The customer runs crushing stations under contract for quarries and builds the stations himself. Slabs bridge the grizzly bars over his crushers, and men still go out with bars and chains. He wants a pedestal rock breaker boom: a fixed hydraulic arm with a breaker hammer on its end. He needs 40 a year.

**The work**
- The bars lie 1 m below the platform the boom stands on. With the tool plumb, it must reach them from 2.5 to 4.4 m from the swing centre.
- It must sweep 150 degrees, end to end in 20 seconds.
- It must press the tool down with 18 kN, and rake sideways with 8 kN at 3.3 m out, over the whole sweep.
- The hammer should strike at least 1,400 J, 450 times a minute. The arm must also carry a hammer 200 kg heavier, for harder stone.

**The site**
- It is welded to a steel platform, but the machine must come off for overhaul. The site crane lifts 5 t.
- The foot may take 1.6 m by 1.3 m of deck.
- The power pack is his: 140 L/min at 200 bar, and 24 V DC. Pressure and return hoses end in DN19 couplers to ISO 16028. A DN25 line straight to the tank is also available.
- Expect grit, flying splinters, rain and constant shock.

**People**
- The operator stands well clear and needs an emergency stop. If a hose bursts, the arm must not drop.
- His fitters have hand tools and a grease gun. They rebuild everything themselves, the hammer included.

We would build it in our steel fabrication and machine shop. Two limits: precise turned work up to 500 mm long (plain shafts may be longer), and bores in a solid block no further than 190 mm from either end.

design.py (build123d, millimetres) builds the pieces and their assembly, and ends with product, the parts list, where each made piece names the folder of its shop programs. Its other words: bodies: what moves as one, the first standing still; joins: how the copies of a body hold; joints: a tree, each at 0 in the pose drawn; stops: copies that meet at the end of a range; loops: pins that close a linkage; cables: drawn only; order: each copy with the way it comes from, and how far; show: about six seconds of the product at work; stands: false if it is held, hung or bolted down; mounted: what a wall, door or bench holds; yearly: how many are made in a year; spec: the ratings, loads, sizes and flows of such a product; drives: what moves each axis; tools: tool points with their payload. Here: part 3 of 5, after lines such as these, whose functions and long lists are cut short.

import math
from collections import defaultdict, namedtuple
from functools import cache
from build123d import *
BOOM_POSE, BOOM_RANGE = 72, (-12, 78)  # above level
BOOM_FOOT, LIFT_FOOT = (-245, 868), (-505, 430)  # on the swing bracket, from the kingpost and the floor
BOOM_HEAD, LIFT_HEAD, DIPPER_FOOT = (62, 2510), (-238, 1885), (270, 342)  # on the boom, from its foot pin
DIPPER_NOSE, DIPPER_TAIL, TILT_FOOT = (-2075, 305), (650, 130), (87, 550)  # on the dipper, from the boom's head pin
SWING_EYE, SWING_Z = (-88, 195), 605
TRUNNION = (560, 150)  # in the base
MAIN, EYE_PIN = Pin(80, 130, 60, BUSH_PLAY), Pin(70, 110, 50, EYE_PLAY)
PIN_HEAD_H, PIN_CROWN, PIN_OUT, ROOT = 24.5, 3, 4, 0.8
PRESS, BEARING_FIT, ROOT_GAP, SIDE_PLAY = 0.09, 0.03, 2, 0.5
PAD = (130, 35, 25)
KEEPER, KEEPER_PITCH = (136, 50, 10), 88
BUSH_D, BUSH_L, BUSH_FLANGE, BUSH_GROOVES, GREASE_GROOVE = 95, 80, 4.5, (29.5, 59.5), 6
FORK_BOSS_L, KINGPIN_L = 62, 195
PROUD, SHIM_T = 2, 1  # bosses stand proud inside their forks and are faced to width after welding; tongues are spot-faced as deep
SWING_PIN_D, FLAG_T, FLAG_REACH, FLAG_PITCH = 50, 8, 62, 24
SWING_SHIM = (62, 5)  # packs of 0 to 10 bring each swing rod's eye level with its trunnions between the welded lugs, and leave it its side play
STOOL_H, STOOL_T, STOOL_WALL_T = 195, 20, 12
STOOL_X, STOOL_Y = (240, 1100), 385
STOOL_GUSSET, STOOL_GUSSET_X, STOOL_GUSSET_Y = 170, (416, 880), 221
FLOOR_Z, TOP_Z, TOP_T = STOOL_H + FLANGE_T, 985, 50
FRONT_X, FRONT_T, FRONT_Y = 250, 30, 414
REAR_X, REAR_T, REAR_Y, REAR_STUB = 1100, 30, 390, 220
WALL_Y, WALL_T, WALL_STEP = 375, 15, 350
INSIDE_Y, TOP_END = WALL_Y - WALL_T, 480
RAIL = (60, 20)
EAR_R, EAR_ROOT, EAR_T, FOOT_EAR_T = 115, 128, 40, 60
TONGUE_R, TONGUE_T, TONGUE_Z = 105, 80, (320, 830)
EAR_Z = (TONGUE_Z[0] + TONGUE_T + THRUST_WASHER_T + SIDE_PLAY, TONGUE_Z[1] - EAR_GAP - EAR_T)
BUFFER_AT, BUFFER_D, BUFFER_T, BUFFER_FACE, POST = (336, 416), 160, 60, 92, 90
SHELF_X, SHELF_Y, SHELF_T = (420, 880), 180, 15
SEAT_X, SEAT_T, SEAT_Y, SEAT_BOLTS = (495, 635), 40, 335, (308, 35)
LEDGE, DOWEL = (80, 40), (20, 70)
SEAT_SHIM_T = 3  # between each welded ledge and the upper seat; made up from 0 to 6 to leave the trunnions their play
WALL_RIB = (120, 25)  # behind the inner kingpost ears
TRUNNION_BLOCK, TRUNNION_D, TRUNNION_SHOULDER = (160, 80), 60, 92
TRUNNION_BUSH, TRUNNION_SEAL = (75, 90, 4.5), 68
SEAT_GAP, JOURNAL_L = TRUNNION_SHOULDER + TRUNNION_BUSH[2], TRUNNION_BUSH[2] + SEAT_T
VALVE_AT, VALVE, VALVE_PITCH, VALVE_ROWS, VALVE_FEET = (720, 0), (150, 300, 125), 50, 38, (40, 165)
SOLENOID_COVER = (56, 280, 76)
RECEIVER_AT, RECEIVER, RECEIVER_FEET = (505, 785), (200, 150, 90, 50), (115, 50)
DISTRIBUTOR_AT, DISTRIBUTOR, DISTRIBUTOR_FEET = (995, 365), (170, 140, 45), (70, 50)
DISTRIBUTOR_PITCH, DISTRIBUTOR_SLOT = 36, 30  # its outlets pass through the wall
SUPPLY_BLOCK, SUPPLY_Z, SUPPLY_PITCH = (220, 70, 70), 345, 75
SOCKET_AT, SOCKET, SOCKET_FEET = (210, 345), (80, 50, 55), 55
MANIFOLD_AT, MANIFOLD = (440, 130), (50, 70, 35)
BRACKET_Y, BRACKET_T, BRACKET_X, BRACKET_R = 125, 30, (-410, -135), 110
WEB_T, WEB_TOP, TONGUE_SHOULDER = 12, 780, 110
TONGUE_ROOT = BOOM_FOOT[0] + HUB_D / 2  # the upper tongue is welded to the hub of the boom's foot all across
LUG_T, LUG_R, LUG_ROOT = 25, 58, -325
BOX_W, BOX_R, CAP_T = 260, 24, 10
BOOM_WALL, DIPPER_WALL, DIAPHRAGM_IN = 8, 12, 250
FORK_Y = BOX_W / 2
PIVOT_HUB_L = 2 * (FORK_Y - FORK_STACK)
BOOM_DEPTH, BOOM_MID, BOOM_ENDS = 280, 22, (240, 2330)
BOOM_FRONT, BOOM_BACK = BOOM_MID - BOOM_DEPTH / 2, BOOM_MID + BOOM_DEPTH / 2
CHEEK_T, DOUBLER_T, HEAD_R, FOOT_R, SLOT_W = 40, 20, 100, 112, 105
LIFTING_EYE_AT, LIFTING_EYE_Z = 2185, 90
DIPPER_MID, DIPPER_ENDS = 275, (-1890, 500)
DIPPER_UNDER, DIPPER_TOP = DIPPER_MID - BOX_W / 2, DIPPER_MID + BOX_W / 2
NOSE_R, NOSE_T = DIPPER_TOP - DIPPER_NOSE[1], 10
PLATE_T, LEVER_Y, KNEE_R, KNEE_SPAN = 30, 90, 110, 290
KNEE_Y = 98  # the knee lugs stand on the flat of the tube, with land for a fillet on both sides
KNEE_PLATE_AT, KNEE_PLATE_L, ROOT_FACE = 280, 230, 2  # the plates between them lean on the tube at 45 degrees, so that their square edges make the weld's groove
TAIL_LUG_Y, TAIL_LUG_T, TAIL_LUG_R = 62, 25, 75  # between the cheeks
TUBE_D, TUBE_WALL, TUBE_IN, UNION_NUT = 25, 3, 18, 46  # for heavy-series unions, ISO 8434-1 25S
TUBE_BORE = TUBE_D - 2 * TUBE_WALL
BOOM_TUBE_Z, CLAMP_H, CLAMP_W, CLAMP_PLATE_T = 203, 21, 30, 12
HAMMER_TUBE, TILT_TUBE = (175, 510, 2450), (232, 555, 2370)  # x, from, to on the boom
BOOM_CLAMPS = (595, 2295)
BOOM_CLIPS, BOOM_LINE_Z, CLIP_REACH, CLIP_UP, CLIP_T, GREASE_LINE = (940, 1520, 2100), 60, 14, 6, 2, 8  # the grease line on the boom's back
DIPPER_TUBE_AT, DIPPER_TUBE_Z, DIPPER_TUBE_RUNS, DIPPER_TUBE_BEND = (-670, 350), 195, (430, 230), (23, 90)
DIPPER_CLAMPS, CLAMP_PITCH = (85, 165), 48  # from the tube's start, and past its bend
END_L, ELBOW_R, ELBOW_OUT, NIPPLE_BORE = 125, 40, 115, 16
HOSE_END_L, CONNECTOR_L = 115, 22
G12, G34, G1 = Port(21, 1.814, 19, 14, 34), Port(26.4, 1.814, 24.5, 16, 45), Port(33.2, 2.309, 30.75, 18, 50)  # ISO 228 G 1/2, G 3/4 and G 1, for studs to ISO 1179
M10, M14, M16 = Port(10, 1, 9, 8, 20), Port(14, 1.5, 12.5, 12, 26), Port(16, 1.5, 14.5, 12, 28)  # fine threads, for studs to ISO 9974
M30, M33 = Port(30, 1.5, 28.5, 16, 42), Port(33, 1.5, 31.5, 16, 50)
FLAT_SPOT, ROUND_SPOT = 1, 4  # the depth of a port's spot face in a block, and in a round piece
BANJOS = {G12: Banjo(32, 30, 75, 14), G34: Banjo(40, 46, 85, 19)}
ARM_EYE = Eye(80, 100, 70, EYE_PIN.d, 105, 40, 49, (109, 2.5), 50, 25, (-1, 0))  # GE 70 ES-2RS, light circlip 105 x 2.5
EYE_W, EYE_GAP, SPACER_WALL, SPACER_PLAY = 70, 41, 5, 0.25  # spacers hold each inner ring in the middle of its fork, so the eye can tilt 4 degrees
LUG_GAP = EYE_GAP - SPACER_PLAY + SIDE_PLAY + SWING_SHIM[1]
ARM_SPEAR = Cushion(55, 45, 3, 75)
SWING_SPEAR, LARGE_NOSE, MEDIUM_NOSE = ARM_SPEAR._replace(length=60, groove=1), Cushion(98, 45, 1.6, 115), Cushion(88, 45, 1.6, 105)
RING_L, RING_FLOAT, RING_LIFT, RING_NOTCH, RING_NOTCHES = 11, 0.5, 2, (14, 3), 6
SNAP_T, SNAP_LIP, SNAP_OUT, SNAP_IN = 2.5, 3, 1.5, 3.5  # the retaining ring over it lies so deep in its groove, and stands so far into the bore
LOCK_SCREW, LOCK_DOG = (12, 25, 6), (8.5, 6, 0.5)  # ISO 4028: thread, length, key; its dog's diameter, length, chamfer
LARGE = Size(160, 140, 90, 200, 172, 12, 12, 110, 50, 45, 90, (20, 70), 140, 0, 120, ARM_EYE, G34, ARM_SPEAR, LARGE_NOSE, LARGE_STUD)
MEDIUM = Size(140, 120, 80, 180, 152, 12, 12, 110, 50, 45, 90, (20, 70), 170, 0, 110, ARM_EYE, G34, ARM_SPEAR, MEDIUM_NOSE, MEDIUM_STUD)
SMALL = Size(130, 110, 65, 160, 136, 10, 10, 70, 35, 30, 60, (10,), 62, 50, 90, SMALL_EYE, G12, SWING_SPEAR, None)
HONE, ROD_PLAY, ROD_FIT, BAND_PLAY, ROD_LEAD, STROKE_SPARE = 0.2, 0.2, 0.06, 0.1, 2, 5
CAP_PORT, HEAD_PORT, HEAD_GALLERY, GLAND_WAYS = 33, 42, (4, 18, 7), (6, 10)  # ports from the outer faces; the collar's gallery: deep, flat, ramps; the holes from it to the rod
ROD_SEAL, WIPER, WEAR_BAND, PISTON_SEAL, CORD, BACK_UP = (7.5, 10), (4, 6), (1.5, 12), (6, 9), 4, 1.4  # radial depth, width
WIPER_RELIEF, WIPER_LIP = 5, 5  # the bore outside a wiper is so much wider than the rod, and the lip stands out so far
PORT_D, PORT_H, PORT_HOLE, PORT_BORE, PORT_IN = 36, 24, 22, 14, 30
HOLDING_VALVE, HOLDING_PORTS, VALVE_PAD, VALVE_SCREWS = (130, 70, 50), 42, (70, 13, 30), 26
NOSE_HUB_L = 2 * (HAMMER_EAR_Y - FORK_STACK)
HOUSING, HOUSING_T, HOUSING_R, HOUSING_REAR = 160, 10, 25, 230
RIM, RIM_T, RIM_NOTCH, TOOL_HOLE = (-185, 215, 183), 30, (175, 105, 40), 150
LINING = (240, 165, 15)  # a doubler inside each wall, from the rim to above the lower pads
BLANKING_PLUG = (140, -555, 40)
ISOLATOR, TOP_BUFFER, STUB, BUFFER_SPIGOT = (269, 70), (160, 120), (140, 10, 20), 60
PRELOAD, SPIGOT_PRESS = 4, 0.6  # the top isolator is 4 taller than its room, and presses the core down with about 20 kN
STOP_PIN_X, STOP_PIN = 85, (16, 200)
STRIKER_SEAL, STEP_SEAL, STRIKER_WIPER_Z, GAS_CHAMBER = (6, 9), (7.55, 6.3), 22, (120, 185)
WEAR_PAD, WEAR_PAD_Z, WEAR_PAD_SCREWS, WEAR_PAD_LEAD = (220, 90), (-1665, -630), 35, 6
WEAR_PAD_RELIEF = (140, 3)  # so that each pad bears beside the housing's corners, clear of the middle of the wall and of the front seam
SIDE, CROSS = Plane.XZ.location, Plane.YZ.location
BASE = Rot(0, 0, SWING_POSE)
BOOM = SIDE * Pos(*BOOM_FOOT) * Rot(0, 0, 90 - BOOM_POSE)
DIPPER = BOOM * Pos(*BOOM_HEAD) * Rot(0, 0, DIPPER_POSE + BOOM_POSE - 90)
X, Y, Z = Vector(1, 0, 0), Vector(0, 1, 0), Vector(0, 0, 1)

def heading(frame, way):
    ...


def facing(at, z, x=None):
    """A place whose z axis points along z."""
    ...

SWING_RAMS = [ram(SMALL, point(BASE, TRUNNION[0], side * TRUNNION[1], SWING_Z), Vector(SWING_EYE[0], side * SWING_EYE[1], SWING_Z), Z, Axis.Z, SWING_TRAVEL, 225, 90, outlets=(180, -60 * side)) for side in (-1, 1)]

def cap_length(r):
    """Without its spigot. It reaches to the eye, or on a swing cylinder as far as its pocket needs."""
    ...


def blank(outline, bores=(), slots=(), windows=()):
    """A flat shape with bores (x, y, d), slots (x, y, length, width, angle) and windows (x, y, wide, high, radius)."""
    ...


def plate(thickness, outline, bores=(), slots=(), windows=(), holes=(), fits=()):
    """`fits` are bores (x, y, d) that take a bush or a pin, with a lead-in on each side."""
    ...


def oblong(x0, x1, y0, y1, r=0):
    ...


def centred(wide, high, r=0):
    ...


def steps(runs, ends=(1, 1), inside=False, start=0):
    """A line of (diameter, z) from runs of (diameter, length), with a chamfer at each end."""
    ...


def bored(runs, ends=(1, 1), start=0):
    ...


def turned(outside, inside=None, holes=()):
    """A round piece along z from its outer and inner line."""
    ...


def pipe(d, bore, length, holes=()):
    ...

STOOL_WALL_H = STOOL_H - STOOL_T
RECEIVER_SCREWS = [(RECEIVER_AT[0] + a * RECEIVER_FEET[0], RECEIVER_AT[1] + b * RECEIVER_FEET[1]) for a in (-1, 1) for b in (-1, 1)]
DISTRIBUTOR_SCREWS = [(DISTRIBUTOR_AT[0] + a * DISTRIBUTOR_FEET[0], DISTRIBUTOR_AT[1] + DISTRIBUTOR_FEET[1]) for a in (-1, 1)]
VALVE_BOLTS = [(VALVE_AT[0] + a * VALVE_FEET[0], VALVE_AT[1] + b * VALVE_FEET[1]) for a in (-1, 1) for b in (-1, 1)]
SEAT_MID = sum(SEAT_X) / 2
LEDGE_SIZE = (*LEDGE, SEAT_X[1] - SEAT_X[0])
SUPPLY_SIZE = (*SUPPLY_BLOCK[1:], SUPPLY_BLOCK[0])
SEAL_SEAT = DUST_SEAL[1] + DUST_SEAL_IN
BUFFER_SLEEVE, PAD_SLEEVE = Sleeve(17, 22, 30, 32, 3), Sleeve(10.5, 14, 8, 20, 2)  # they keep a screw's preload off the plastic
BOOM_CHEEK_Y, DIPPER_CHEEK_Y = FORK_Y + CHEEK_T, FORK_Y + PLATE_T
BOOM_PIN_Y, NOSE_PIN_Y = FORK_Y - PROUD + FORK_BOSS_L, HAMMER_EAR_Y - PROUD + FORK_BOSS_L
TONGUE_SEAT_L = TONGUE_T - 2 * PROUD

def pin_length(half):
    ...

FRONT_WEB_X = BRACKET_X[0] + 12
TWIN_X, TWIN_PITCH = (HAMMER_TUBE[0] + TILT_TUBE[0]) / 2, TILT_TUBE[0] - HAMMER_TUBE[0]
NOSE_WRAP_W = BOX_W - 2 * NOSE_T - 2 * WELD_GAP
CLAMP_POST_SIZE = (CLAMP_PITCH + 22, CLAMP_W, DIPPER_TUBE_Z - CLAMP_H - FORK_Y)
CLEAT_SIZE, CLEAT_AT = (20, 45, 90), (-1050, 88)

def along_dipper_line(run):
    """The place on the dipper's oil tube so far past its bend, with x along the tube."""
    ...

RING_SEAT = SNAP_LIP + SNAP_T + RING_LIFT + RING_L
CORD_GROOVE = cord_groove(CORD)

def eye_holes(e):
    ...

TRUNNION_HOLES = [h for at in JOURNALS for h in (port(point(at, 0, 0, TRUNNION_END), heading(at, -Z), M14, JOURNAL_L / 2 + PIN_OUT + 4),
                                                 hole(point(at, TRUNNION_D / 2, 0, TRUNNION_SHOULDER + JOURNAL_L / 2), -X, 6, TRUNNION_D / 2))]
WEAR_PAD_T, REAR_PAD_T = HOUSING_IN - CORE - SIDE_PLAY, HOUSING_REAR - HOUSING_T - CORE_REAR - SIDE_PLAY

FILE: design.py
PAD_SCREW = (PAD_SLEEVE.d + 0.5, PAD_SLEEVE.flange + 2, PAD_SLEEVE.length)  # hole, counterbore, and what is left under it


def wear_pad(thickness):
    """It is faced to suit the welded housing, and leads in from above and below."""
    with BuildPart() as pad:
        Box(*WEAR_PAD, thickness, align=(Align.CENTER, Align.CENTER, Align.MIN))
        chamfer(pad.edges().filter_by(Axis.X).group_by(Axis.Z)[-1], WEAR_PAD_LEAD)
        with BuildSketch(Plane.XY.offset(thickness)):
            Rectangle(WEAR_PAD_RELIEF[0], WEAR_PAD[1])
        extrude(amount=-WEAR_PAD_RELIEF[1], mode=Mode.SUBTRACT)
        with Locations((-WEAR_PAD_SCREWS, 0, thickness), (WEAR_PAD_SCREWS, 0, thickness)):
            CounterBoreHole(PAD_SCREW[0] / 2, PAD_SCREW[1] / 2, thickness - PAD_SCREW[2])
    return pad.part


@cache
def make_wear_pad():
    return wear_pad(WEAR_PAD_T)


@cache
def make_lower_wear_pad():
    return wear_pad(WEAR_PAD_T - LINING[2])


@cache
def make_rear_wear_pad():
    return wear_pad(REAR_PAD_T)


BOTTOM_ISOLATOR_LINES = steps([ISOLATOR], (10, 2)), bored([(TOOL_HOLE, ISOLATOR[1])], (2, 2))
TOP_ISOLATOR_LINE = steps([(TOP_BUFFER[0], TOP_BUFFER[1] + PRELOAD), (BUFFER_SPIGOT + SPIGOT_PRESS, STUB[2])], (2, 2))


@cache
def make_bottom_isolator():
    return turned(*BOTTOM_ISOLATOR_LINES)


@cache
def make_top_isolator():
    return turned(TOP_ISOLATOR_LINE)


# ---------------------------------------------------------------- Bought parts

HEXAGON = {6: (10, 4), 8: (13, 5.3), 12: (18, 7.5), 16: (24, 10), 20: (30, 12.5), 24: (36, 15), 27: (41, 17)}  # ISO 4017: across flats, head
NUT_H, WASHERS = {20: (18, 22.8), 24: (21.5, 27.1)}, {20: (21, 37, 3), 24: (25, 44, 4)}  # ISO 7040: thread and whole; ISO 7089
CAP_HEAD = {8: (13, 6), 10: (16, 8), 12: (18, 10), 16: (24, 14)}  # ISO 4762: head, key
PLUG_HEAD = {M10: (14, 3, 5), M16: (21, 3, 8), M30: (36, 4, 17)}  # DIN 908: collar, its height, key
SLEEVE_RING, FLANGE_RING, NIPPLE_STUD = (124, CORD), (138, CORD), 8


def hexagon(across, z0, z1):
    envelope = turned([(0.99 * across, z0), (1.18 * across, z0 + 0.07 * across), (1.18 * across, z1 - 0.07 * across), (0.99 * across, z1)])
    with BuildPart() as prism:
        with BuildSketch(Plane.XY.offset(z0)):
            RegularPolygon(across / 2, 6, major_radius=False)
        extrude(amount=z1 - z0)
        add(envelope, mode=Mode.INTERSECT)
    return prism.part


def fitting(solids, rooms=()):
    with BuildPart() as piece:
        add(list(solids))
        if rooms:
            add(list(rooms), mode=Mode.SUBTRACT)
    return piece.part


def peg(d, z0, z1, ends=(0, 0)):
    return turned(steps([(d, z1 - z0)], ends, start=z0))


def key_socket(across, z0, z1):
    with BuildPart() as room:
        with BuildSketch(Plane.XY.offset(z0)):
            RegularPolygon(across / 2, 6, major_radius=False)
        extrude(amount=z1 - z0)
    return room.part


def slab(wide, high, radius, z0, z1, at=(0, 0)):
    return plate(z1 - z0, centred(wide, high, radius)).moved(Pos(*at, z0))


@cache
def make_hex_bolt(d, length):
    return fitting([hexagon(HEXAGON[d][0], 0, HEXAGON[d][1]), peg(d, -length, 0, (0.6, 0))])


@cache
def make_lock_nut(d):
    across, (flats, high) = HEXAGON[d][0], NUT_H[d]
    return fitting([hexagon(across, 0, flats), peg(0.94 * across, flats, high, (0, 2))], [peg(d, 0, high)])


@cache
def make_washer(d):
    bore, outside, thickness = WASHERS[d]
    return pipe(outside, bore, thickness)


@cache
def make_pin_shim():  # picked to leave each fork its side play
    return pipe(MAIN.head, MAIN.d + 1, SHIM_T)


@cache
def make_swing_shim():
    return pipe(SWING_SHIM[0], SWING_PIN_D + 0.2, SWING_SHIM[1])


@cache
def make_dowel(d, length):
    return peg(d, 0, length, (d / 10, d / 10))


@cache
def make_cap_screw(d, length):
    head, key = CAP_HEAD[d]
    return fitting([peg(head, 0, d, (0, d / 10)), peg(d, -length, 0, (0.6, 0))], [key_socket(key, 0.45 * d, d)])


@cache
def make_piston_lock_screw():
    (d, length, key), (dog, dog_length, lead) = LOCK_SCREW, LOCK_DOG
    return fitting([peg(d, dog_length - length, 0, (1, 1)), peg(dog, -length, dog_length - length, (lead, 0))], [key_socket(key, -2 * d / 3, 0)])

@cache
def make_screw_plug(thread):
    collar, high, key = PLUG_HEAD[thread]
    return fitting([peg(thread.d, -thread.stud, 0, (0.6, 0)), peg(collar, 0, high, (0, 0.5))], [key_socket(key, -0.3 * thread.stud, high)])


@cache
def make_grease_nipple():
    head = turned([(7, 5), (5, 7), (5, 9), (6.5, 10), (6.5, 11), (3.2, 14)])
    return fitting([peg(M14.d, -NIPPLE_STUD, 0, (0.6, 0)), hexagon(17, 0, 5), head], [peg(3, -NIPPLE_STUD, 6)])


@cache
def make_grease_connector():
    body = [peg(M14.d, -NIPPLE_STUD, CONNECTOR_L, (0.6, 0)), hexagon(17, 0, 6), hexagon(17, 10, CONNECTOR_L)]
    return fitting(body, [peg(5, -NIPPLE_STUD, CONNECTOR_L)])


@cache
def make_air_valve():
    return fitting([peg(M14.d, -M14.stud, 0, (0.6, 0)), hexagon(22, 0, 8), peg(20, 8, 20, (0, 3))], [peg(7, -M14.stud, 14)])


@cache
def make_gas_valve():
    return fitting([peg(M14.d, -M14.stud, 0, (0.6, 0)), hexagon(22, 0, 10), peg(16, 10, 26, (0, 2))], [peg(3, -M14.stud, 12)])


@cache
def make_o_ring(bore, cord):
    with BuildPart() as ring:
        Torus((bore + cord) / 2, cord / 2)
    return ring.part


@cache
def make_u_cup(d, depth, width):
    """As sold, with its lips spread: rod and groove squeeze them by a sixth. Its heel lies on z = 0 and the lips open upward."""
    outside = [(1, 0), (1, 0.4), (1.03, 0.8), (0.9, 1), (0.7, 1), (0.5, 0.55)]
    inside = [(0.05, 0), (0.05, 0.4), (-0.14, 0.8), (0.05, 1), (0.3, 1)]
    return turned(*([(d + 2 * depth * out, width * up) for out, up in side] for side in (outside, inside)))


@cache
def make_step_seal(d):
    """As sold: a stepped slipper, whose edge faces the pressure above it, inside the rubber ring that presses it on."""
    width = STEP_SEAL[1]
    slipper = turned(steps([(d + 6, width - 0.3)], (0, 0), start=0.15), [(d + 1, 0.15), (d - 0.6, 4), (d + 2, 4), (d + 2, width - 0.15)])
    return fitting([slipper, make_o_ring(d + 5.8, 5.3).moved(Pos(0, 0, width / 2))])


@cache
def make_wiper(d):
    """Its body lies in the groove, on z = 0. Its lip stands out in the open, and presses on the rod."""
    depth, width = WIPER
    tip = width + WIPER_LIP
    outside = [(d + 2 * depth + 0.2, 0), (d + 2 * depth + 0.2, width), (d + WIPER_RELIEF - 1, width), (d + WIPER_RELIEF - 2, tip - 2), (d, tip)]
    return turned(outside, [(d + 1, 0), (d + 1, width), (d - 1, tip - 1)])


@cache
def make_back_up(d):
    return pipe(d + 2 * CORD_GROOVE[0], d, BACK_UP)


@cache
def make_wear_band(s):
    d = s.bore + HONE - BAND_PLAY
    return pipe(d, d - 2 * WEAR_BAND[0], WEAR_BAND[1])


@cache
def make_piston_seal(s):
    """As sold, with its crown standing proud of the bore."""
    depth, width = PISTON_SEAL
    return turned(steps([(s.bore + HONE + 0.3 * depth, width)], (1.5, 1.5)), bored([(s.bore + HONE - BAND_PLAY - 2 * depth, width)], (0, 0)))


@cache
def make_spherical_bearing(e):
    neck, out = e.pin + 2 * SPACER_WALL, (e.ball - e.ring) / 2
    return turned([(neck, -out), (neck + 3, 0), *steps([(e.seat, e.ring)]), (neck + 3, e.ring), (neck, e.ring + out)], bored([(e.pin, e.ball)], start=-out))


@cache
def make_circlip(e):
    inner = e.seat - 11
    with BuildPart() as clip:
        with BuildSketch():
            Circle(e.clip[0] / 2)
            Circle(inner / 2, mode=Mode.SUBTRACT)
            with Locations((e.seat / 2, 0)):
                Rectangle(e.seat / 2, e.seat / 5, mode=Mode.SUBTRACT)
            with PolarLocations((inner + e.seat) / 4, 2, -20, 80):
                Circle(1.5, mode=Mode.SUBTRACT)
        extrude(amount=e.clip[1])
    return clip.part


@cache
def make_retaining_ring(c):
    return pipe(c.seat + 2 * SNAP_OUT, c.seat - 2 * SNAP_IN, SNAP_T)


@cache
def make_stop_pin():
    tube = turned(steps([STOP_PIN], (1.5, 1.5)), bored([(STOP_PIN[0] - 6, STOP_PIN[1])], (0, 0)))
    return fitting([tube], [slab(STOP_PIN[0], 1.5, 0, 0, STOP_PIN[1], (STOP_PIN[0] / 2, 0))])


@cache
def make_accumulator():
    shell = turned([(40, 10), (112, 13), (140, 30), (140, 54), (118, 69), (30, 74)], [(22, 10), (22, 18), (106, 20), (126, 33), (126, 51), (110, 62), (0, 66), (0, 74)])
    return fitting([peg(M33.d, -M33.stud, 0, (0.6, 0)), hexagon(46, 0, 10), shell], [peg(22, -M33.stud, 10)])


@cache
def make_blanking_plug():
    d = BLANKING_PLUG[2]
    shank = turned(steps([(d + 6, 3), (d, HOUSING_T)], (2, 0), start=-HOUSING_T - 3))
    return fitting([shank, hexagon(d + 15, 0, 10), peg(d - 10, 10, 13, (0, 1))], [peg(d / 2, 7, 13)])


@cache
def make_hose_end(thread):
    d, stud = thread.d, thread.stud
    across = round(d + 6)
    body = turned(steps([(d, stud), (d - 2, 60), (d + 9, HOSE_END_L - 60)], (0.6, 2), start=-stud))
    return fitting([body, hexagon(across, 0, 14), hexagon(across, 24, 46)], [peg(d - 7, -stud, HOSE_END_L)])


@cache
def make_quick_coupler(thread):
    d, stud, across = thread.d, thread.stud, {G34: 41, G1: 46}[thread]
    body = turned(steps([(d, stud), (across - 11, 30), (across + 5, 40), (across - 3, 14)], (0.6, 2), start=-stud))
    return fitting([body, hexagon(across, 0, 18)], [peg(round(d - 7.8), -stud, 84)])


@cache
def make_banjo(thread):
    b = BANJOS[thread]
    arm = facing((0, 0, b.high / 2), X)
    ferrule = turned(steps([(b.bore + 6, b.out - 40), (b.bore + 14, 40)], (0, 2))).moved(arm)
    return fitting([peg(thread.d, -thread.stud, 0, (0.6, 0)), peg(b.d, 0, b.high, (2, 2)), hexagon(round(thread.d + 6), b.high, b.high + 9), ferrule],
                   [peg(b.bore + 1, -thread.stud, b.high - 5), peg(b.bore, 0, b.out).moved(arm)])


def union_nut():
    return hexagon(UNION_NUT, -TUBE_IN, 12)


@cache
def make_tube_end():
    body = turned(steps([(30, 72), (36, END_L - 72)], (0, 2)))
    return fitting([union_nut(), body, hexagon(41, 20, 34), hexagon(UNION_NUT, 40, 62)], [peg(TUBE_D, -TUBE_IN, 0), peg(NIPPLE_BORE, 0, END_L)])


ELBOW_UP = 25 + ELBOW_R


@cache
def make_tube_elbow():
    ferrule = turned(steps([(36, 55)], (1, 2)), bored([(TUBE_BORE + 2, 55)], (0, 0))).moved(facing((ELBOW_OUT - 55, 0, ELBOW_UP), X))
    nut = fitting([union_nut()], [peg(TUBE_D, -TUBE_IN, 0), peg(TUBE_BORE + 2, 0, 12)])
    with BuildPart() as elbow:
        with BuildLine(Plane.XZ):
            FilletPolyline((0, 0), (0, ELBOW_UP), (ELBOW_OUT - 2, ELBOW_UP), radius=ELBOW_R)
        with BuildSketch():
            Circle(TUBE_D / 2)
            Circle(TUBE_BORE / 2, mode=Mode.SUBTRACT)
        sweep()
        add([nut, ferrule])
    return elbow.part


CLAMP_COVER_T, CLAMP_GAP = 3, 0.5
Clamp = namedtuple("Clamp", "length tubes bolts")
TWIN_CLAMP = Clamp(TWIN_PITCH + 46, (-TWIN_PITCH / 2, TWIN_PITCH / 2), (0,))
SINGLE_CLAMP = Clamp(CLAMP_POST_SIZE[0], (0,), (-CLAMP_PITCH / 2, CLAMP_PITCH / 2))


@cache
def make_clamp_half(clamp):
    half = plate(CLAMP_H - CLAMP_GAP, centred(clamp.length, CLAMP_W, 5), [(x, 0, 9) for x in clamp.bolts])
    return fitting([half], [peg(TUBE_D, -CLAMP_W, CLAMP_W).moved(facing((x, 0, CLAMP_H), Y)) for x in clamp.tubes])


@cache
def make_clamp_cover(clamp):
    return plate(CLAMP_COVER_T, centred(clamp.length, CLAMP_W, 5), [(x, 0, 9) for x in clamp.bolts])


@cache
def make_line_clip():
    loop = facing((CLIP_REACH, 0, CLIP_UP), Y)
    tab = plate(CLIP_T, oblong(-7, CLIP_REACH, -6, 6), [(0, 0, 6.5)])
    return fitting([tab, peg(GREASE_LINE + 3, -6, 6).moved(loop)], [peg(GREASE_LINE, -6, 6).moved(loop)])


LINE_UP, LINE_HUG, LINE_JOG, STRAP = 32, 17, 110, (0.8, 12)  # a cylinder's tubes: over the barrel at the valve, along their run, and the length of each jog


@cache
def make_strap(tube):
    inner = [(0, 0, tube / 2), (0, tube / 2 + LINE_UP, TUBE_D / 2 + 0.5)]
    band, room = blank([(x, y, r + STRAP[0]) for x, y, r in inner]), blank(inner)
    with BuildPart() as strap:
        extrude(band, amount=STRAP[1], dir=Z)
        with Locations((0, tube / 2 + LINE_UP + TUBE_D / 2 + 4, STRAP[1] / 2)):
            Box(20, 10, STRAP[1])
        extrude(room, amount=STRAP[1], dir=Z, mode=Mode.SUBTRACT)
    return strap.part


HOLDING_STUB, BLOCK_SEAT = 22, 26


def counterbore(high):
    return turned(steps([(9, BLOCK_SEAT), (15, high - BLOCK_SEAT)], (0, 0)))


@cache
def make_holding_valve():
    long, wide, high = HOLDING_VALVE
    stubs = [hexagon(36, 0, HOLDING_STUB).moved(facing((side * long / 2, 0, LINE_UP - VALVE_PAD[1]), X * side)) for side in (-1, 1)]
    cartridges = [hexagon(30, 0, 22).moved(facing((side * HOLDING_PORTS, wide / 2, high / 2), Y)) for side in (-1, 1)]
    rooms = [*(counterbore(high).moved(Pos(0, side * VALVE_SCREWS)) for side in (-1, 1)), *(peg(G34.d, high - G34.stud - 3, high).moved(Pos(side * HOLDING_PORTS, 0)) for side in (-1, 1))]
    return fitting([slab(long, wide, 3, 0, high), *stubs, *cartridges], rooms)


FOOT_T = 8
# Along the bank: hammer (pressure only), tilt, lift, dipper, and the inlet with the swing spool
VALVE_PORTS = [(facing((row * VALVE_ROWS, (k - 2) * VALVE_PITCH, VALVE[2]), Z), G34) for k in range(5) for row in (-1, 1) if k or row < 0]
SWING_PORTS = [(facing((VALVE[0] / 2, (k - 1.5) * VALVE_PITCH, VALVE[2] - 28), X), G12) for k in range(4)]
VALVE_GLANDS = [facing((x, -VALVE[1] / 2, VALVE[2] - 30), -Y) for x in (-14, 14)]
GLAND_L = 25


@cache
def make_valve_bank():
    long, wide, high = VALVE
    sections = [slab(long, VALVE_PITCH - 2, 3, 0, high, (0, (k - 2) * VALVE_PITCH)) for k in range(5)]
    ends = [slab(long, 24, 3, 0, high, (0, side * (wide / 2 - 12))) for side in (-1, 1)]
    solenoids = [peg(40, 0, 50, (0, 3)).moved(facing((long / 2, (k - 2) * VALVE_PITCH, 40), X)) for k in range(5)]
    cover = slab(*SOLENOID_COVER[1:], 8, -2, SOLENOID_COVER[0]).moved(facing((-long / 2, 0, FOOT_T + 2 + SOLENOID_COVER[2] / 2), -X, Y))  # over the front solenoids
    glands = [hexagon(22, 0, GLAND_L).moved(at) for at in VALVE_GLANDS]
    feet = plate(FOOT_T, centred(2 * VALVE_FEET[0] + 30, 2 * VALVE_FEET[1] + 26, 5), [(x - VALVE_AT[0], y - VALVE_AT[1], 9) for x, y in VALVE_BOLTS])
    ports = [peg(thread.d, -thread.stud - 3, 0).moved(at) for at, thread in VALVE_PORTS + SWING_PORTS]
    return fitting([slab(long - 4, wide - 4, 0, 0, high - 2), *sections, *ends, *solenoids, cover, *glands, feet], ports)


RECEIVER_GLANDS = [facing((x, RECEIVER[1] / 2, 30), Y) for x in (20, 70)]
RECEIVER_PLUG = facing((-40, -RECEIVER[1] / 2, 50), -Y, X)


@cache
def make_receiver_case():
    wide, high, deep, _ = RECEIVER
    feet = plate(FOOT_T, centred(2 * RECEIVER_FEET[0] + 24, 2 * RECEIVER_FEET[1] + 24, 6), [(x - RECEIVER_AT[0], y - RECEIVER_AT[1], 9) for x, y in RECEIVER_SCREWS])
    return fitting([slab(wide, high, 10, 0, deep), feet, *(hexagon(19, 0, GLAND_L).moved(at) for at in RECEIVER_GLANDS)])


@cache
def make_receiver_lid():
    wide, high, _, deep = RECEIVER
    with BuildPart() as lid:
        with BuildSketch():
            RectangleRounded(wide + 6, high + 6, 13)
        extrude(amount=deep)
        fillet(lid.edges().group_by(Axis.Z)[-1], 8)
        with BuildSketch(Plane.XY.offset(deep)):
            with Locations((14, 0)):
                RectangleRounded(0.68 * wide, 0.6 * high, 8)
        extrude(amount=-2, mode=Mode.SUBTRACT)
    return lid.part


@cache
def make_receiver_plug():
    with BuildPart() as plug:
        with BuildSketch(Plane.XZ):
            Polygon((-48, 0), (48, 0), (48, 45), (-10, 105), (-48, 105), align=None)
        extrude(amount=22, both=True)
        fillet(plug.edges().filter_by(Axis.Y).group_by(Axis.Z)[-1], 10)
    return plug.part


AERIAL_FOOT = (56, 16)


@cache
def make_aerial():
    whip = turned(steps([(12, 40), (5, 70)], (0, 1))).moved(facing((0, 0, AERIAL_FOOT[1] + 8), Y))
    return fitting([peg(AERIAL_FOOT[0], 0, AERIAL_FOOT[1], (0, 4)), peg(20, 0, AERIAL_FOOT[1] + 18, (0, 2)), whip])


SOCKET_GLAND = facing((0, SOCKET[1] / 2, SOCKET[2] / 2), Y)


@cache
def make_control_socket():
    feet = plate(FOOT_T, centred(2 * SOCKET_FEET + 22, SOCKET[1], 6), [(side * SOCKET_FEET, 0, 9) for side in (-1, 1)])
    pins = [peg(2.5, SOCKET[2] - 14, SOCKET[2] - 4).moved(Pos(x, y)) for x in (-14, 0, 14) for y in (-6, 6)]
    hood = fitting([slab(*SOCKET[:2], 5, 0, SOCKET[2])], [slab(SOCKET[0] - 16, SOCKET[1] - 16, 3, SOCKET[2] - 14, SOCKET[2])])
    return fitting([hood, feet, *pins, slab(6, 6, 0, SOCKET[2] - 14, SOCKET[2], (SOCKET[0] / 2 - 10, SOCKET[1] / 2 - 10)), hexagon(24, 0, GLAND_L).moved(SOCKET_GLAND)])


DISTRIBUTOR_INLET, OUTLET_L = facing((DISTRIBUTOR[0] / 2, 0, DISTRIBUTOR[2] / 2), X), 14
DISTRIBUTOR_OUTLETS = [facing(((k - 1.5) * DISTRIBUTOR_PITCH, 0, 0), -Z) for k in range(4)]


def divider(solids, inlet, outlets, rooms=()):
    """A progressive divider shares what a grease gun presses into its inlet among its outlets."""
    return fitting([*solids, *(hexagon(14, 0, OUTLET_L).moved(at) for at in outlets)], [peg(M14.d, -M14.stud - 3, 0).moved(inlet), *rooms])


@cache
def make_grease_distributor():
    wide, high, deep = DISTRIBUTOR
    back = plate(FOOT_T, centred(wide, high, 5), [(x - DISTRIBUTOR_AT[0], y - DISTRIBUTOR_AT[1], 9) for x, y in DISTRIBUTOR_SCREWS])
    barrels = [peg(24, 0, high - 45, (3, 3)).moved(facing((at.position.X, 8 - high / 2, deep), Y)) for at in DISTRIBUTOR_OUTLETS]
    caps = [hexagon(17, 0, 22).moved(facing((at.position.X, high / 2 - 40, deep), Y)) for at in DISTRIBUTOR_OUTLETS]
    return divider([back, slab(wide, high - 40, 4, 0, deep, (0, -20)), *barrels, *caps], DISTRIBUTOR_INLET, DISTRIBUTOR_OUTLETS)


MANIFOLD_INLET = Pos(0, -22, MANIFOLD[2])
MANIFOLD_OUTLETS = [*(facing((-MANIFOLD[0] / 2, y, MANIFOLD[2] / 2), -X) for y in (-22, 0, 22)), *(facing((x, MANIFOLD[1] / 2, MANIFOLD[2] / 2), Y) for x in (12, -12))]


@cache
def make_grease_manifold():
    return divider([slab(*MANIFOLD[:2], 3, 0, MANIFOLD[2])], MANIFOLD_INLET, MANIFOLD_OUTLETS, [counterbore(MANIFOLD[2])])


# ---------------------------------------------------------------- Putting it together

places, bodies, joins, order, floating = defaultdict(list), defaultdict(list), [], [], []
FLIP = Rot(180, 0, 0)


def numbers(vector):
    return [round(v, 4) for v in vector]


class Stage:
    """A unit that is built aside. It notes each copy's place, body and joins, and the steps in which they go in."""

    def __init__(self, name, frame, body, steps=None):
        self.name, self.frame, self.body, self.steps = name, frame, body, [] if steps is None else steps

    def on(self, frame, body=None):
        """The same unit, worked on in another frame."""
        return Stage(self.name, frame, body or self.body, self.steps)

    def put_all(self, piece, ats, way=Z, travel=60, how=None, **joined):
        """The copies come from the side `way` of their own frame; `joined` names the kind of join and the copies at its other side."""
        copies = []
        for at in ats:
            places[piece].append(self.frame * at)
            copies.append(f"{piece}-{len(places[piece])}")
            joins.extend([copies[-1], other, kind] for kind, others in joined.items() for other in ([others] if isinstance(others, str) else others))
        bodies[self.body] += copies
        self.steps.append({"put": copies, **(how or {"from": numbers(heading(places[piece][-1], way)), "travel": travel})})
        return copies

    def put(self, piece, at=Pos(), way=Z, travel=60, how=None, **joined):
        return self.put_all(piece, [at], way, travel, how, **joined)[0]

    def screw(self, piece, ats):
        for at in ats:
            self.put(piece, at, Z, SCREWS[piece][2] + 5)

    def pair(self, piece, inner, thickness, at=Pos(), travel=60, weld=((), ())):
        """One plate on each side of the link's middle plane, the far one first."""
        return [self.put(piece, at * Pos(0, 0, z), way, travel, weld=to) for (z, way), to in zip(((-inner - thickness, -Z), (inner, Z)), weld)]

    def take(self, unit, way=None, travel=None, **how):
        order.append({"group": unit.name, "steps": unit.steps})
        self.steps.append({"put": ["@" + unit.name], **(how or {"from": numbers(heading(unit.frame, way)), "travel": travel})})


SCREWS = {  # standard, thread, length; nuts have a locking insert, and screws in tapped holes are set with threadlocker
    "Foot bolt": ("ISO4017", 24, 100), "Flange bolt": ("ISO4017", 20, 80), "Seat bolt": ("ISO4017", 16, 70), "Keeper bolt": ("ISO4017", 12, 30),
    "Clamp bolt": ("ISO4017", 8, 55), "Small bolt": ("ISO4017", 8, 20), "Buffer screw": ("ISO4762", 16, 60), "Gland screw": ("ISO4762", 12, 70),
    "Small gland screw": ("ISO4762", 10, 50), "Pad screw": ("ISO4762", 10, 25), "Block screw": ("ISO4762", 8, 35), "Clip bolt": ("ISO4017", 6, 12)}
PLUGS = {"Small plug": M10, "Gallery plug": M16, "Large plug": M30}
SPRUNG = {"in_place": "opened"}  # seals are folded or stretched into their grooves, circlips are squeezed, and only band clips are opened


def make_screw(piece):
    standard, d, length = SCREWS[piece]
    return {"ISO4017": make_hex_bolt, "ISO4762": make_cap_screw}[standard](d, length)


def mouth(h, out=0):
    """The place of what is screwed into a hole."""
    return facing(Vector(h["at"]) - Vector(h["along"]) * out, -Vector(h["along"]))


def standing(at, out, thickness):
    """The place of an upright rib whose x points along `out`."""
    return facing(at, out.cross(Z), out) * Pos(0, 0, -thickness / 2)


def add_sleeved(unit, kind, sleeve, ats):
    """Screws through plastic, each on its steel sleeve."""
    unit.put_all(kind + " sleeve", ats, Z, 70)
    unit.screw(kind + " screw", [at * Pos(0, 0, sleeve.length + sleeve.thickness) for at in ats])


def add_plugs(unit, holes):
    for h in holes:
        unit.put(next(piece for piece, thread in PLUGS.items() if thread.d == h["tap"]), mouth(h), Z, 20)


def add_nuts(unit, kind, d, ats, travel):
    for at in ats:
        unit.put(kind + " washer", at, Z, travel)
        unit.put(kind + " nut", at * Pos(0, 0, WASHERS[d][2]), Z, travel)


def add_bush(unit, piece, at, housing, seals):
    """`seals` are the bush's sealed ends, each with z outward."""
    bush = unit.put(piece, at, -Z, 100, press=housing)
    for end in seals:
        unit.put("Dust seal", at * end * Pos(0, 0, -SEAL_SEAT), Z, 20, press=bush)


def add_hub(unit, piece, at, length, plates):
    return unit.put(piece, Pos(*at, -length / 2), Z, length + 20, weld=plates)


def add_hub_bushes(unit, hub, at, length):
    for turn in (Pos(), FLIP):
        add_bush(unit, "Pivot bush", Pos(*at) * turn * Pos(0, 0, -length / 2 - BUSH_FLANGE), hub, [FLIP])


def add_trunnion_bushes(unit, face, seat_copy):
    """`face` is the seat's side toward the cylinders, with z into it."""
    for side in (-1, 1):
        at = face * Pos(TRUNNION[0], side * TRUNNION[1], -TRUNNION_BUSH[2])
        bush = unit.put("Trunnion bush", at, -Z, JOURNAL_L + 5, press=seat_copy)
        unit.put("Trunnion seal", at * Pos(0, 0, JOURNAL_L - SEAL_SEAT), Z, 20, press=bush)


Pivot = namedtuple("Pivot", "at piece pin length body")


def keeper_middle(pin):
    return pin.flat + SIDE_PLAY + PAD[1] / 2


def add_pad(unit, at, piece, pin, length, plate):
    """Welds on the keeper's pad; the pin's head will stand at `at`, with its flat toward x."""
    unit.put("Keeper pad", at * Pos(keeper_middle(pin), PAD[0] / 2, PAD[2] / 2) * Rot(90, 0, 0), Y, 30, weld=plate)
    return Pivot(unit.frame * at, piece, pin, length, unit.body)


def add_fork(unit, at, angle, boss, piece, pin, inner, outer, plates):
    """Two bosses in line, each welded in its plates, and the keeper's pad on the near side."""
    unit.pair(boss, inner, outer - inner, Pos(*at), outer - inner + 10, plates)
    return add_pad(unit, Pos(*at, outer) * Rot(0, 0, angle), piece, pin, pin_length(outer), plates[1][-1])


def add_shims(unit, pivot, way):
    """They are pushed in from the side, between the bushes' flanges and the fork."""
    inner = (-FORK_BOSS_L - SHIM_T, PIN_OUT + FORK_BOSS_L - pivot.length)
    unit.on(pivot.at, pivot.body).put_all("Pin shim", [Pos(0, 0, z) for z in inner], way, 200)


def add_pin(unit, pivot, greased=(), by="Grease nipple", aside=None):
    """`aside` is the way to its place over the bore."""
    unit = unit.on(pivot.at, pivot.body)
    unit.put(pivot.piece, Pos(), Z, pivot.length + 10, aside and {"path": [numbers(Z * (pivot.length + 10)), aside]})
    unit.put("Keeper", Pos(keeper_middle(pivot.pin), 0, PAD[2]), Z, 20)
    unit.screw("Keeper bolt", [Pos(keeper_middle(pivot.pin), side * KEEPER_PITCH / 2, PAD[2] + KEEPER[2]) for side in (-1, 1)])
    for h in greased:
        unit.put(by, mouth(h), Z, 15)


def build_stool():
    unit = Stage("stool", BASE, "base")
    sides = unit.pair("Stool side", STOOL_Y - STOOL_WALL_T, STOOL_WALL_T, SIDE)
    ends = [unit.put("Stool end", CROSS * Pos(0, 0, x), Y, STOOL_H, weld=sides) for x in (STOOL_X[0], STOOL_X[1] - STOOL_WALL_T)]
    for side, wall, x, end in zip((1, -1), sides, STOOL_X[::-1], ends[::-1]):
        unit.put_all("Stool gusset", [standing((at, side * STOOL_Y, 0), Y * side, STOOL_WALL_T) for at in STOOL_GUSSET_X], X, weld=wall)
        unit.put_all("Stool gusset", [standing((x, at * STOOL_GUSSET_Y, 0), X * side, STOOL_WALL_T) for at in (-1, 1)], X, weld=end)
    unit.put("Stool top", Pos(0, 0, STOOL_WALL_H), weld=sides + ends)
    return unit


LOWER_SEAT_Z, UPPER_SEAT_Z = SWING_Z - SEAT_GAP - SEAT_T, SWING_Z + SEAT_GAP + SIDE_PLAY
LEDGE_TOP, SHELF_TOP = UPPER_SEAT_Z - SEAT_SHIM_T, TOP_Z - TOP_T
NEAR_WALL, REAR_WALL = SIDE * Pos(0, 0, WALL_Y), CROSS * Pos(0, 0, REAR_X + REAR_T)
SUPPLY = CROSS * Pos(0, SUPPLY_Z, REAR_X + REAR_T + SUPPLY_SIZE[0] / 2) * Rot(0, -90, 0) * Pos(0, 0, -SUPPLY_SIZE[2] / 2)


def seat_at(z):
    return Pos(SEAT_MID, 0, z) * Rot(0, 0, 90)


def build_base():
    unit = Stage("base", BASE, "base")
    flange = unit.put("Base flange", Pos(0, 0, STOOL_H))
    front = unit.put("Front wall", CROSS * Pos(0, 0, FRONT_X), Y, weld=flange)
    rear = unit.put("Rear wall", CROSS * Pos(0, 0, REAR_X), Y, weld=flange)
    ribs = unit.put_all("Wall rib", [Pos(FRONT_X + FRONT_T, 0, z + (EAR_T - WALL_RIB[1]) / 2) for z in EAR_Z], X, weld=front)
    walls = [unit.put(piece, SIDE * Pos(0, 0, z), way, weld=(flange, front, rear, *ribs)) for piece, z, way in (("Far wall", -WALL_Y, -Z), ("Near wall", INSIDE_Y, Z))]
    lower_seat = unit.put("Lower seat", seat_at(LOWER_SEAT_Z), Z, TOP_Z - LOWER_SEAT_Z, weld=walls)
    for side, wall, rail, ends in zip((1, -1), walls, ("Far rail", "Top rail"), ((), (rear,))):
        unit.put("Seat ledge", Pos(SEAT_MID, 0) * Rot(0, 0, 90 - 90 * side) * CROSS * Pos(INSIDE_Y - LEDGE[0] / 2, LEDGE_TOP - LEDGE[1] / 2, -LEDGE_SIZE[2] / 2), Y, 350, weld=wall)
        unit.put(rail, CROSS * Pos(side * (INSIDE_Y - RAIL[0] / 2), TOP_Z - RAIL[1] / 2, TOP_END), Y, weld=(wall, *ends))
    foot = unit.put("Foot ear", Pos(0, 0, FLOOR_Z), -X, 400, weld=(flange, front))
    unit.put("Fork boss", Pos(0, 0, TONGUE_Z[0] + PROUD - BUSH_FLANGE - FORK_BOSS_L), Z, 70, weld=foot)
    ears = [unit.put("Kingpost ear", Pos(0, 0, z), -X, weld=front) for z in EAR_Z]
    for z, ear in zip((EAR_Z[0] - PROUD, EAR_Z[1]), ears):
        unit.put("Ear boss", Pos(0, 0, z), Z, 50, weld=ear)
    top = unit.put("Top plate", Pos(0, 0, SHELF_TOP), Z, 70, weld=(front, *walls))
    unit.put("Fork boss", Pos(0, 0, TOP_Z - FORK_BOSS_L), Z, 70, weld=top)
    unit.put("Valve shelf", Pos(0, 0, SHELF_TOP - SHELF_T), X, 750, weld=top)
    unit.put("Supply block", SUPPLY, X, weld=rear)
    unit.put_all("Buffer post", [facing((FRONT_X, side * BUFFER_AT[0], BUFFER_AT[1]), -X, Y) for side in (-1, 1)], weld=front)
    kingpins = [add_pad(unit, Pos(0, 0, z), "Kingpin", MAIN, KINGPIN_L, plate) for z, plate in ((EAR_Z[0] + EAR_T, ears[0]), (TOP_Z, top))]
    add_trunnion_bushes(unit, Pos(0, 0, LOWER_SEAT_Z + SEAT_T) * FLIP, lower_seat)
    return unit, kingpins


def build_upper_seat():
    unit = Stage("upper seat", BASE, "base")
    add_trunnion_bushes(unit, Pos(0, 0, UPPER_SEAT_Z), unit.put("Upper seat", seat_at(UPPER_SEAT_Z)))
    return unit


LUG_Z = (SWING_Z - LUG_GAP - LUG_T, SWING_Z + LUG_GAP)


def build_swing_bracket():
    unit = Stage("swing bracket", SIDE, "swing bracket")
    level = unit.on(Pos())
    sides = unit.pair("Bracket side", BRACKET_Y - BRACKET_T, BRACKET_T)
    hub = add_hub(unit, "Pivot hub", BOOM_FOOT, PIVOT_HUB_L, sides)
    tongues = [level.put("Tongue", Pos(0, 0, z), X, weld=to) for z, to in zip(TONGUE_Z, (sides, (*sides, hub)))]
    for z, to in ((TONGUE_Z[0] + 10, (*sides, tongues[0])), (WEB_TOP - WEB_T, sides)):
        level.put("Bracket deck", Pos(0, 0, z), -X, 500, weld=to)
    level.put("Front web", CROSS * Pos(0, 0, FRONT_WEB_X), -Z, 250, weld=sides)
    level.put("Rear web", CROSS * Pos(0, 0, TONGUE_ROOT), Z, 300, weld=sides + tongues)
    level.put_all("Swing lug", [Pos(0, 0, z) for z in LUG_Z], Y, weld=sides[0])
    level.put_all("Swing lug", [Pos(0, 0, z + LUG_T) * FLIP for z in LUG_Z], Y, weld=sides[1])
    lift_foot = add_fork(unit, LIFT_FOOT, 0, "Bracket eye boss", "Bracket eye pin", EYE_PIN, EYE_GAP, BRACKET_Y, [[side] for side in sides])
    add_hub_bushes(unit, hub, BOOM_FOOT, PIVOT_HUB_L)
    for z, tongue in zip(TONGUE_Z, tongues):
        add_bush(level, "Kingpost bush", Pos(0, 0, z + PROUD - BUSH_FLANGE), tongue, [FLIP, Pos(0, 0, BUSH_FLANGE + TONGUE_SEAT_L)])
    level.put("Thrust washer", Pos(0, 0, TONGUE_Z[0] + TONGUE_T - PROUD), rests=tongues[0])
    return unit, lift_foot


def add_box(unit, name, at, length, capped):
    """A hollow section with a diaphragm near each end; `capped` names the ends that are closed. Gives the tube and its caps."""
    tube, caps = unit.put(name + " tube", at), []
    for k, end in enumerate((at * FLIP, at * Pos(0, 0, length))):
        unit.put(name + " diaphragm", end * Pos(0, 0, -DIAPHRAGM_IN), Z, DIAPHRAGM_IN + 10, weld=tube)
        if k in capped:
            caps.append(unit.put(name + " cap", end, weld=tube))
    return tube, caps


def add_clamps(unit, kind, clamp, ats, tubes):
    """Lower halves, tubes, upper halves and covers; `tubes` lists (piece, place, way in)."""
    lower = unit.put_all(kind + " clamp half", ats)
    laid = [unit.put(piece, at, way) for piece, at, way in tubes]
    joins.extend([half, tube, "clamp"] for half in lower for tube in laid)
    unit.put_all(kind + " clamp half", [at * Pos(0, 0, 2 * CLAMP_H) * FLIP for at in ats], -Z, clamp=laid)
    unit.put_all(kind + " clamp cover", [at * Pos(0, 0, 2 * CLAMP_H) for at in ats])
    unit.screw("Clamp bolt", [at * Pos(x, 0, 2 * CLAMP_H + CLAMP_COVER_T) for at in ats for x in clamp.bolts])
    return laid


def boom_tube_ends(tube, side):
    """Lower and upper end of an oil tube on the boom, with z outward."""
    x, start, end = tube
    return facing((x, start, side * BOOM_TUBE_Z), -Y, X), facing((x, end, side * BOOM_TUBE_Z), Y, X)


def build_boom():
    unit = Stage("boom", BOOM, "boom")
    tube, _ = add_box(unit, "Boom", Pos(BOOM_MID, BOOM_ENDS[0]) * Rot(-90, 0, 0), BOOM_ENDS[1] - BOOM_ENDS[0], (0, 1))
    feet, heads = (unit.pair(piece, FORK_Y, CHEEK_T, weld=(tube, tube)) for piece in ("Foot cheek", "Head cheek"))
    doublers = [unit.pair(piece, BOOM_CHEEK_Y, DOUBLER_T, weld=cheeks) for piece, cheeks in (("Foot doubler", feet), ("Head doubler", heads))]
    unit.put_all("Lifting eye", [Pos(BOOM_BACK, LIFTING_EYE_AT, z) for z in (-LIFTING_EYE_Z, LIFTING_EYE_Z - DOUBLER_T)], X, weld=tube)
    pivots = [
        add_fork(unit, (0, 0), BOOM_POSE, "Fork boss", "Boom pin", MAIN, FORK_Y - PROUD, BOOM_PIN_Y, list(zip(feet, doublers[0]))),
        add_fork(unit, BOOM_HEAD, -90, "Fork boss", "Boom pin", MAIN, FORK_Y - PROUD, BOOM_PIN_Y, list(zip(heads, doublers[1]))),
        add_fork(unit, LIFT_HEAD, 0, "Boom eye boss", "Boom eye pin", EYE_PIN, EYE_GAP, BOOM_CHEEK_Y, list(zip(heads))),
        add_fork(unit, DIPPER_FOOT, 180, "Boom eye boss", "Boom eye pin", EYE_PIN, EYE_GAP, BOOM_CHEEK_Y, list(zip(feet)))]
    for k, side in enumerate((-1, 1)):
        ats = [facing((TWIN_X, y, side * (BOOM_TUBE_Z - CLAMP_H)), Z * side, X) for y in BOOM_CLAMPS]
        for at, cheeks in zip(ats, (feet, heads)):
            unit.put("Clamp plate", at * Pos(0, 0, -CLAMP_PLATE_T), weld=cheeks[k])
        lines = {"Hammer tube": HAMMER_TUBE, "Tilt tube": TILT_TUBE}
        laid = add_clamps(unit, "Twin", TWIN_CLAMP, ats, [(piece, boom_tube_ends(line, side)[0] * FLIP, -Y * side) for piece, line in lines.items()])
        for line, tube_copy in reversed(list(zip(lines.values(), laid))):
            for piece, at in zip(("Tube elbow", "Tube end"), boom_tube_ends(line, side)):
                unit.put(piece, at, Z, TUBE_IN + 3, crimp=tube_copy)  # its nut drives a cutting ring into the tube
    clips = [facing((BOOM_BACK, y, BOOM_LINE_Z + CLIP_REACH), X, -Z) for y in BOOM_CLIPS]
    unit.put_all("Line clip", clips)
    unit.screw("Clip bolt", [at * Pos(0, 0, CLIP_T) for at in clips])
    return unit, pivots


def dipper_line_at(side):
    return Pos(*DIPPER_TUBE_AT, side * DIPPER_TUBE_Z) * Rot(0, 0, 180)


def dipper_line_ends(side):
    return dipper_line_at(side) * facing((0, 0, 0), -X, Y), dipper_line_at(side) * along_dipper_line(DIPPER_TUBE_RUNS[1]) * facing((0, 0, 0), X, Y)

def build_dipper():
    unit = Stage("dipper", DIPPER, "dipper")
    tube, caps = add_box(unit, "Dipper", Pos(DIPPER_ENDS[0], DIPPER_MID) * Rot(0, 90, 0), DIPPER_ENDS[1] - DIPPER_ENDS[0], (1,))
    wrap = unit.put("Nose wrap", Pos(0, 0, -NOSE_WRAP_W / 2), -X, weld=tube)
    nose = unit.pair("Nose side", FORK_Y - NOSE_T, NOSE_T, weld=[(tube, wrap)] * 2)
    tails = [unit.put("Tail lug", Pos(0, 0, z), X, weld=caps) for z in (-TAIL_LUG_Y - TAIL_LUG_T, TAIL_LUG_Y)]
    cheeks = unit.pair("Dipper cheek", FORK_Y, PLATE_T, weld=(tube, tube))
    knees = [unit.put("Knee lug", Pos(0, 0, z), -Y, weld=tube) for z in (-KNEE_Y, KNEE_Y - PLATE_T)]
    leaning = facing((KNEE_PLATE_AT, DIPPER_UNDER), Y - X, -X - Y) * Pos(-ROOT_FACE / 2, 0, ROOT_FACE / 2 - CAP_T)
    for turn in (Pos(), Rot(0, 180, 0)):
        unit.put("Knee plate", turn * leaning, -Z, weld=(*knees, tube))
    lugs = [unit.put("Tilt lug", Pos(0, 0, z), Y, weld=tube) for z in (-LEVER_Y, LEVER_Y - PLATE_T)]
    unit.put("Line cleat", Pos(CLEAT_AT[0], DIPPER_TOP + CLEAT_SIZE[1] / 2, CLEAT_AT[1]) * Rot(0, 90, 0), Y, weld=tube)
    pivots = [add_fork(unit, DIPPER_TAIL, 128, "Tail eye boss", "Tail eye pin", EYE_PIN, EYE_GAP, DIPPER_CHEEK_Y, list(zip(tails, cheeks))),
              add_fork(unit, TILT_FOOT, -90, "Tilt eye boss", "Tilt eye pin", EYE_PIN, EYE_GAP, LEVER_Y, list(zip(lugs)))]
    hubs = [("Pivot hub", (0, 0), PIVOT_HUB_L, knees), ("Nose hub", DIPPER_NOSE, NOSE_HUB_L, nose)]
    welded = [add_hub(unit, *hub) for hub in hubs]
    for hub, (_, at, length, _) in zip(welded, hubs):
        add_hub_bushes(unit, hub, at, length)
    for side in (-1, 1):
        ats = [dipper_line_at(side) * run * facing((0, 0, -side * CLAMP_H), Z * side, Y) for run in (Pos(DIPPER_CLAMPS[0], 0), along_dipper_line(DIPPER_CLAMPS[1]))]
        unit.put_all("Clamp post", [at * Pos(0, 0, -CLAMP_POST_SIZE[2]) for at in ats], weld=tube)
        line, = add_clamps(unit, "Single", SINGLE_CLAMP, ats, [("Dipper line", dipper_line_at(side), Z * side)])
        for piece, at in zip(("Tube elbow", "Tube end"), dipper_line_ends(side)):
            unit.put(piece, at, Z, TUBE_IN + 3, crimp=line)  # by a cutting ring too
    return unit, pivots


def ram_axis(r):
    """z runs from the foot along the cylinder, and the ports face y."""
    return r.frame * Rot(0, 90, 0) * Rot(0, 0, r.roll)


def on_barrel(r, z, up=0):
    """On the barrel's line of ports: z outward, x toward the rod."""
    return facing((0, r.size.tube / 2 + up, z), Y, Z)


def banjo_places(r):
    """At the cap and at the head."""
    s = r.size
    head = (r.face - s.flange - HEAD_PORT, (s.head - s.tube) / 2 - ROUND_SPOT) if s.nose else (r.face - s.flange - s.collar - PORT_IN, PORT_H)
    return [on_barrel(r, *at) * Rot(0, 0, turn) for at, turn in zip(((r.start - cap_length(r) + CAP_PORT, -ROUND_SPOT), head), r.outlets)]


def holding_valve_at(r):
    return on_barrel(r, r.valve, VALVE_PAD[1])


def feed_places(r, turns):
    return [holding_valve_at(r) * Pos(side * HOLDING_PORTS, 0, HOLDING_VALVE[2]) * Rot(0, 0, turn) for side, turn in zip((-1, 1), turns)]


def rod_eye_at(r):
    """The near swing rod's eye is turned over, so that both are greased from outboard."""
    return r.frame * Pos(r.length, 0) * Rot(0, 0, 180) * (FLIP if r is SWING_RAMS[0] else Pos())


def trunnion_at(r):
    return ram_axis(r) * Rot(0, 0, r.roll - 90) * Pos(0, 0, -TRUNNION_BLOCK[1] / 2)


def trunnion_inlets(r):
    """In the lower and the upper journal."""
    return sorted((trunnion_at(r) * mouth(h) for h in TRUNNION_HOLES[::2]), key=lambda at: at.position.Z)


def add_eye(unit, e, at, welded_to, greased_by="Grease nipple"):
    kind = "Arm" if e is ARM_EYE else "Small"
    middle, unit = unit.on(at), unit.on(at * Pos(0, 0, -EYE_W / 2))
    eye_copy = unit.put(kind + " eye", Pos(), -X, weld=welded_to)
    unit.put(kind + " eye bearing", Pos(0, 0, (EYE_W - e.ring) / 2), Z, EYE_W, press=eye_copy)
    unit.put(kind + " eye circlip", Pos(0, 0, (EYE_W + e.ring) / 2), how=SPRUNG)
    for turn in (Pos(), FLIP):
        middle.put(kind + " eye spacer", turn * Pos(0, 0, e.ball / 2), Z, 30)
    unit.put(greased_by, mouth(eye_holes(e)[0]), Z, 15)


FAMILY = {LARGE: "Large", MEDIUM: "Medium", SMALL: "Small"}
SOCKETS = {LARGE: "Arm rod socket", MEDIUM: "Tilt rod socket", SMALL: "Small rod socket"}
CUSHIONS = {"Cap": ARM_SPEAR, "Large": LARGE_NOSE, "Medium": MEDIUM_NOSE}


def gland_cord(s):
    return round(s.bore - 2 * CORD_GROOVE[0]), CORD


def gland_root(s):
    return s.bore + HONE - 2 * CORD_GROOVE[0]


def piston_cord(s):
    return s.rod - 2, CORD


def add_cushion_ring(unit, kind, at):
    """`at` is the mouth of its seat, with z outward. The oil moves the ring between its seat and the circlip; at rest it lies on the lower one."""
    lift = RING_LIFT if heading(unit.frame * at, Z).Z < -0.1 else 0
    ring = unit.on(unit.frame * at * Pos(0, 0, lift - RING_SEAT), unit.name + " ring")
    ring.put(kind + " cushion ring", Pos(), Z, RING_SEAT + 5)
    floating.append((ring.body, unit.body, ring.frame, (-lift, RING_LIFT - lift)))
    unit.put(kind + " retaining ring", at * Pos(0, 0, -SNAP_LIP - SNAP_T), how=SPRUNG)
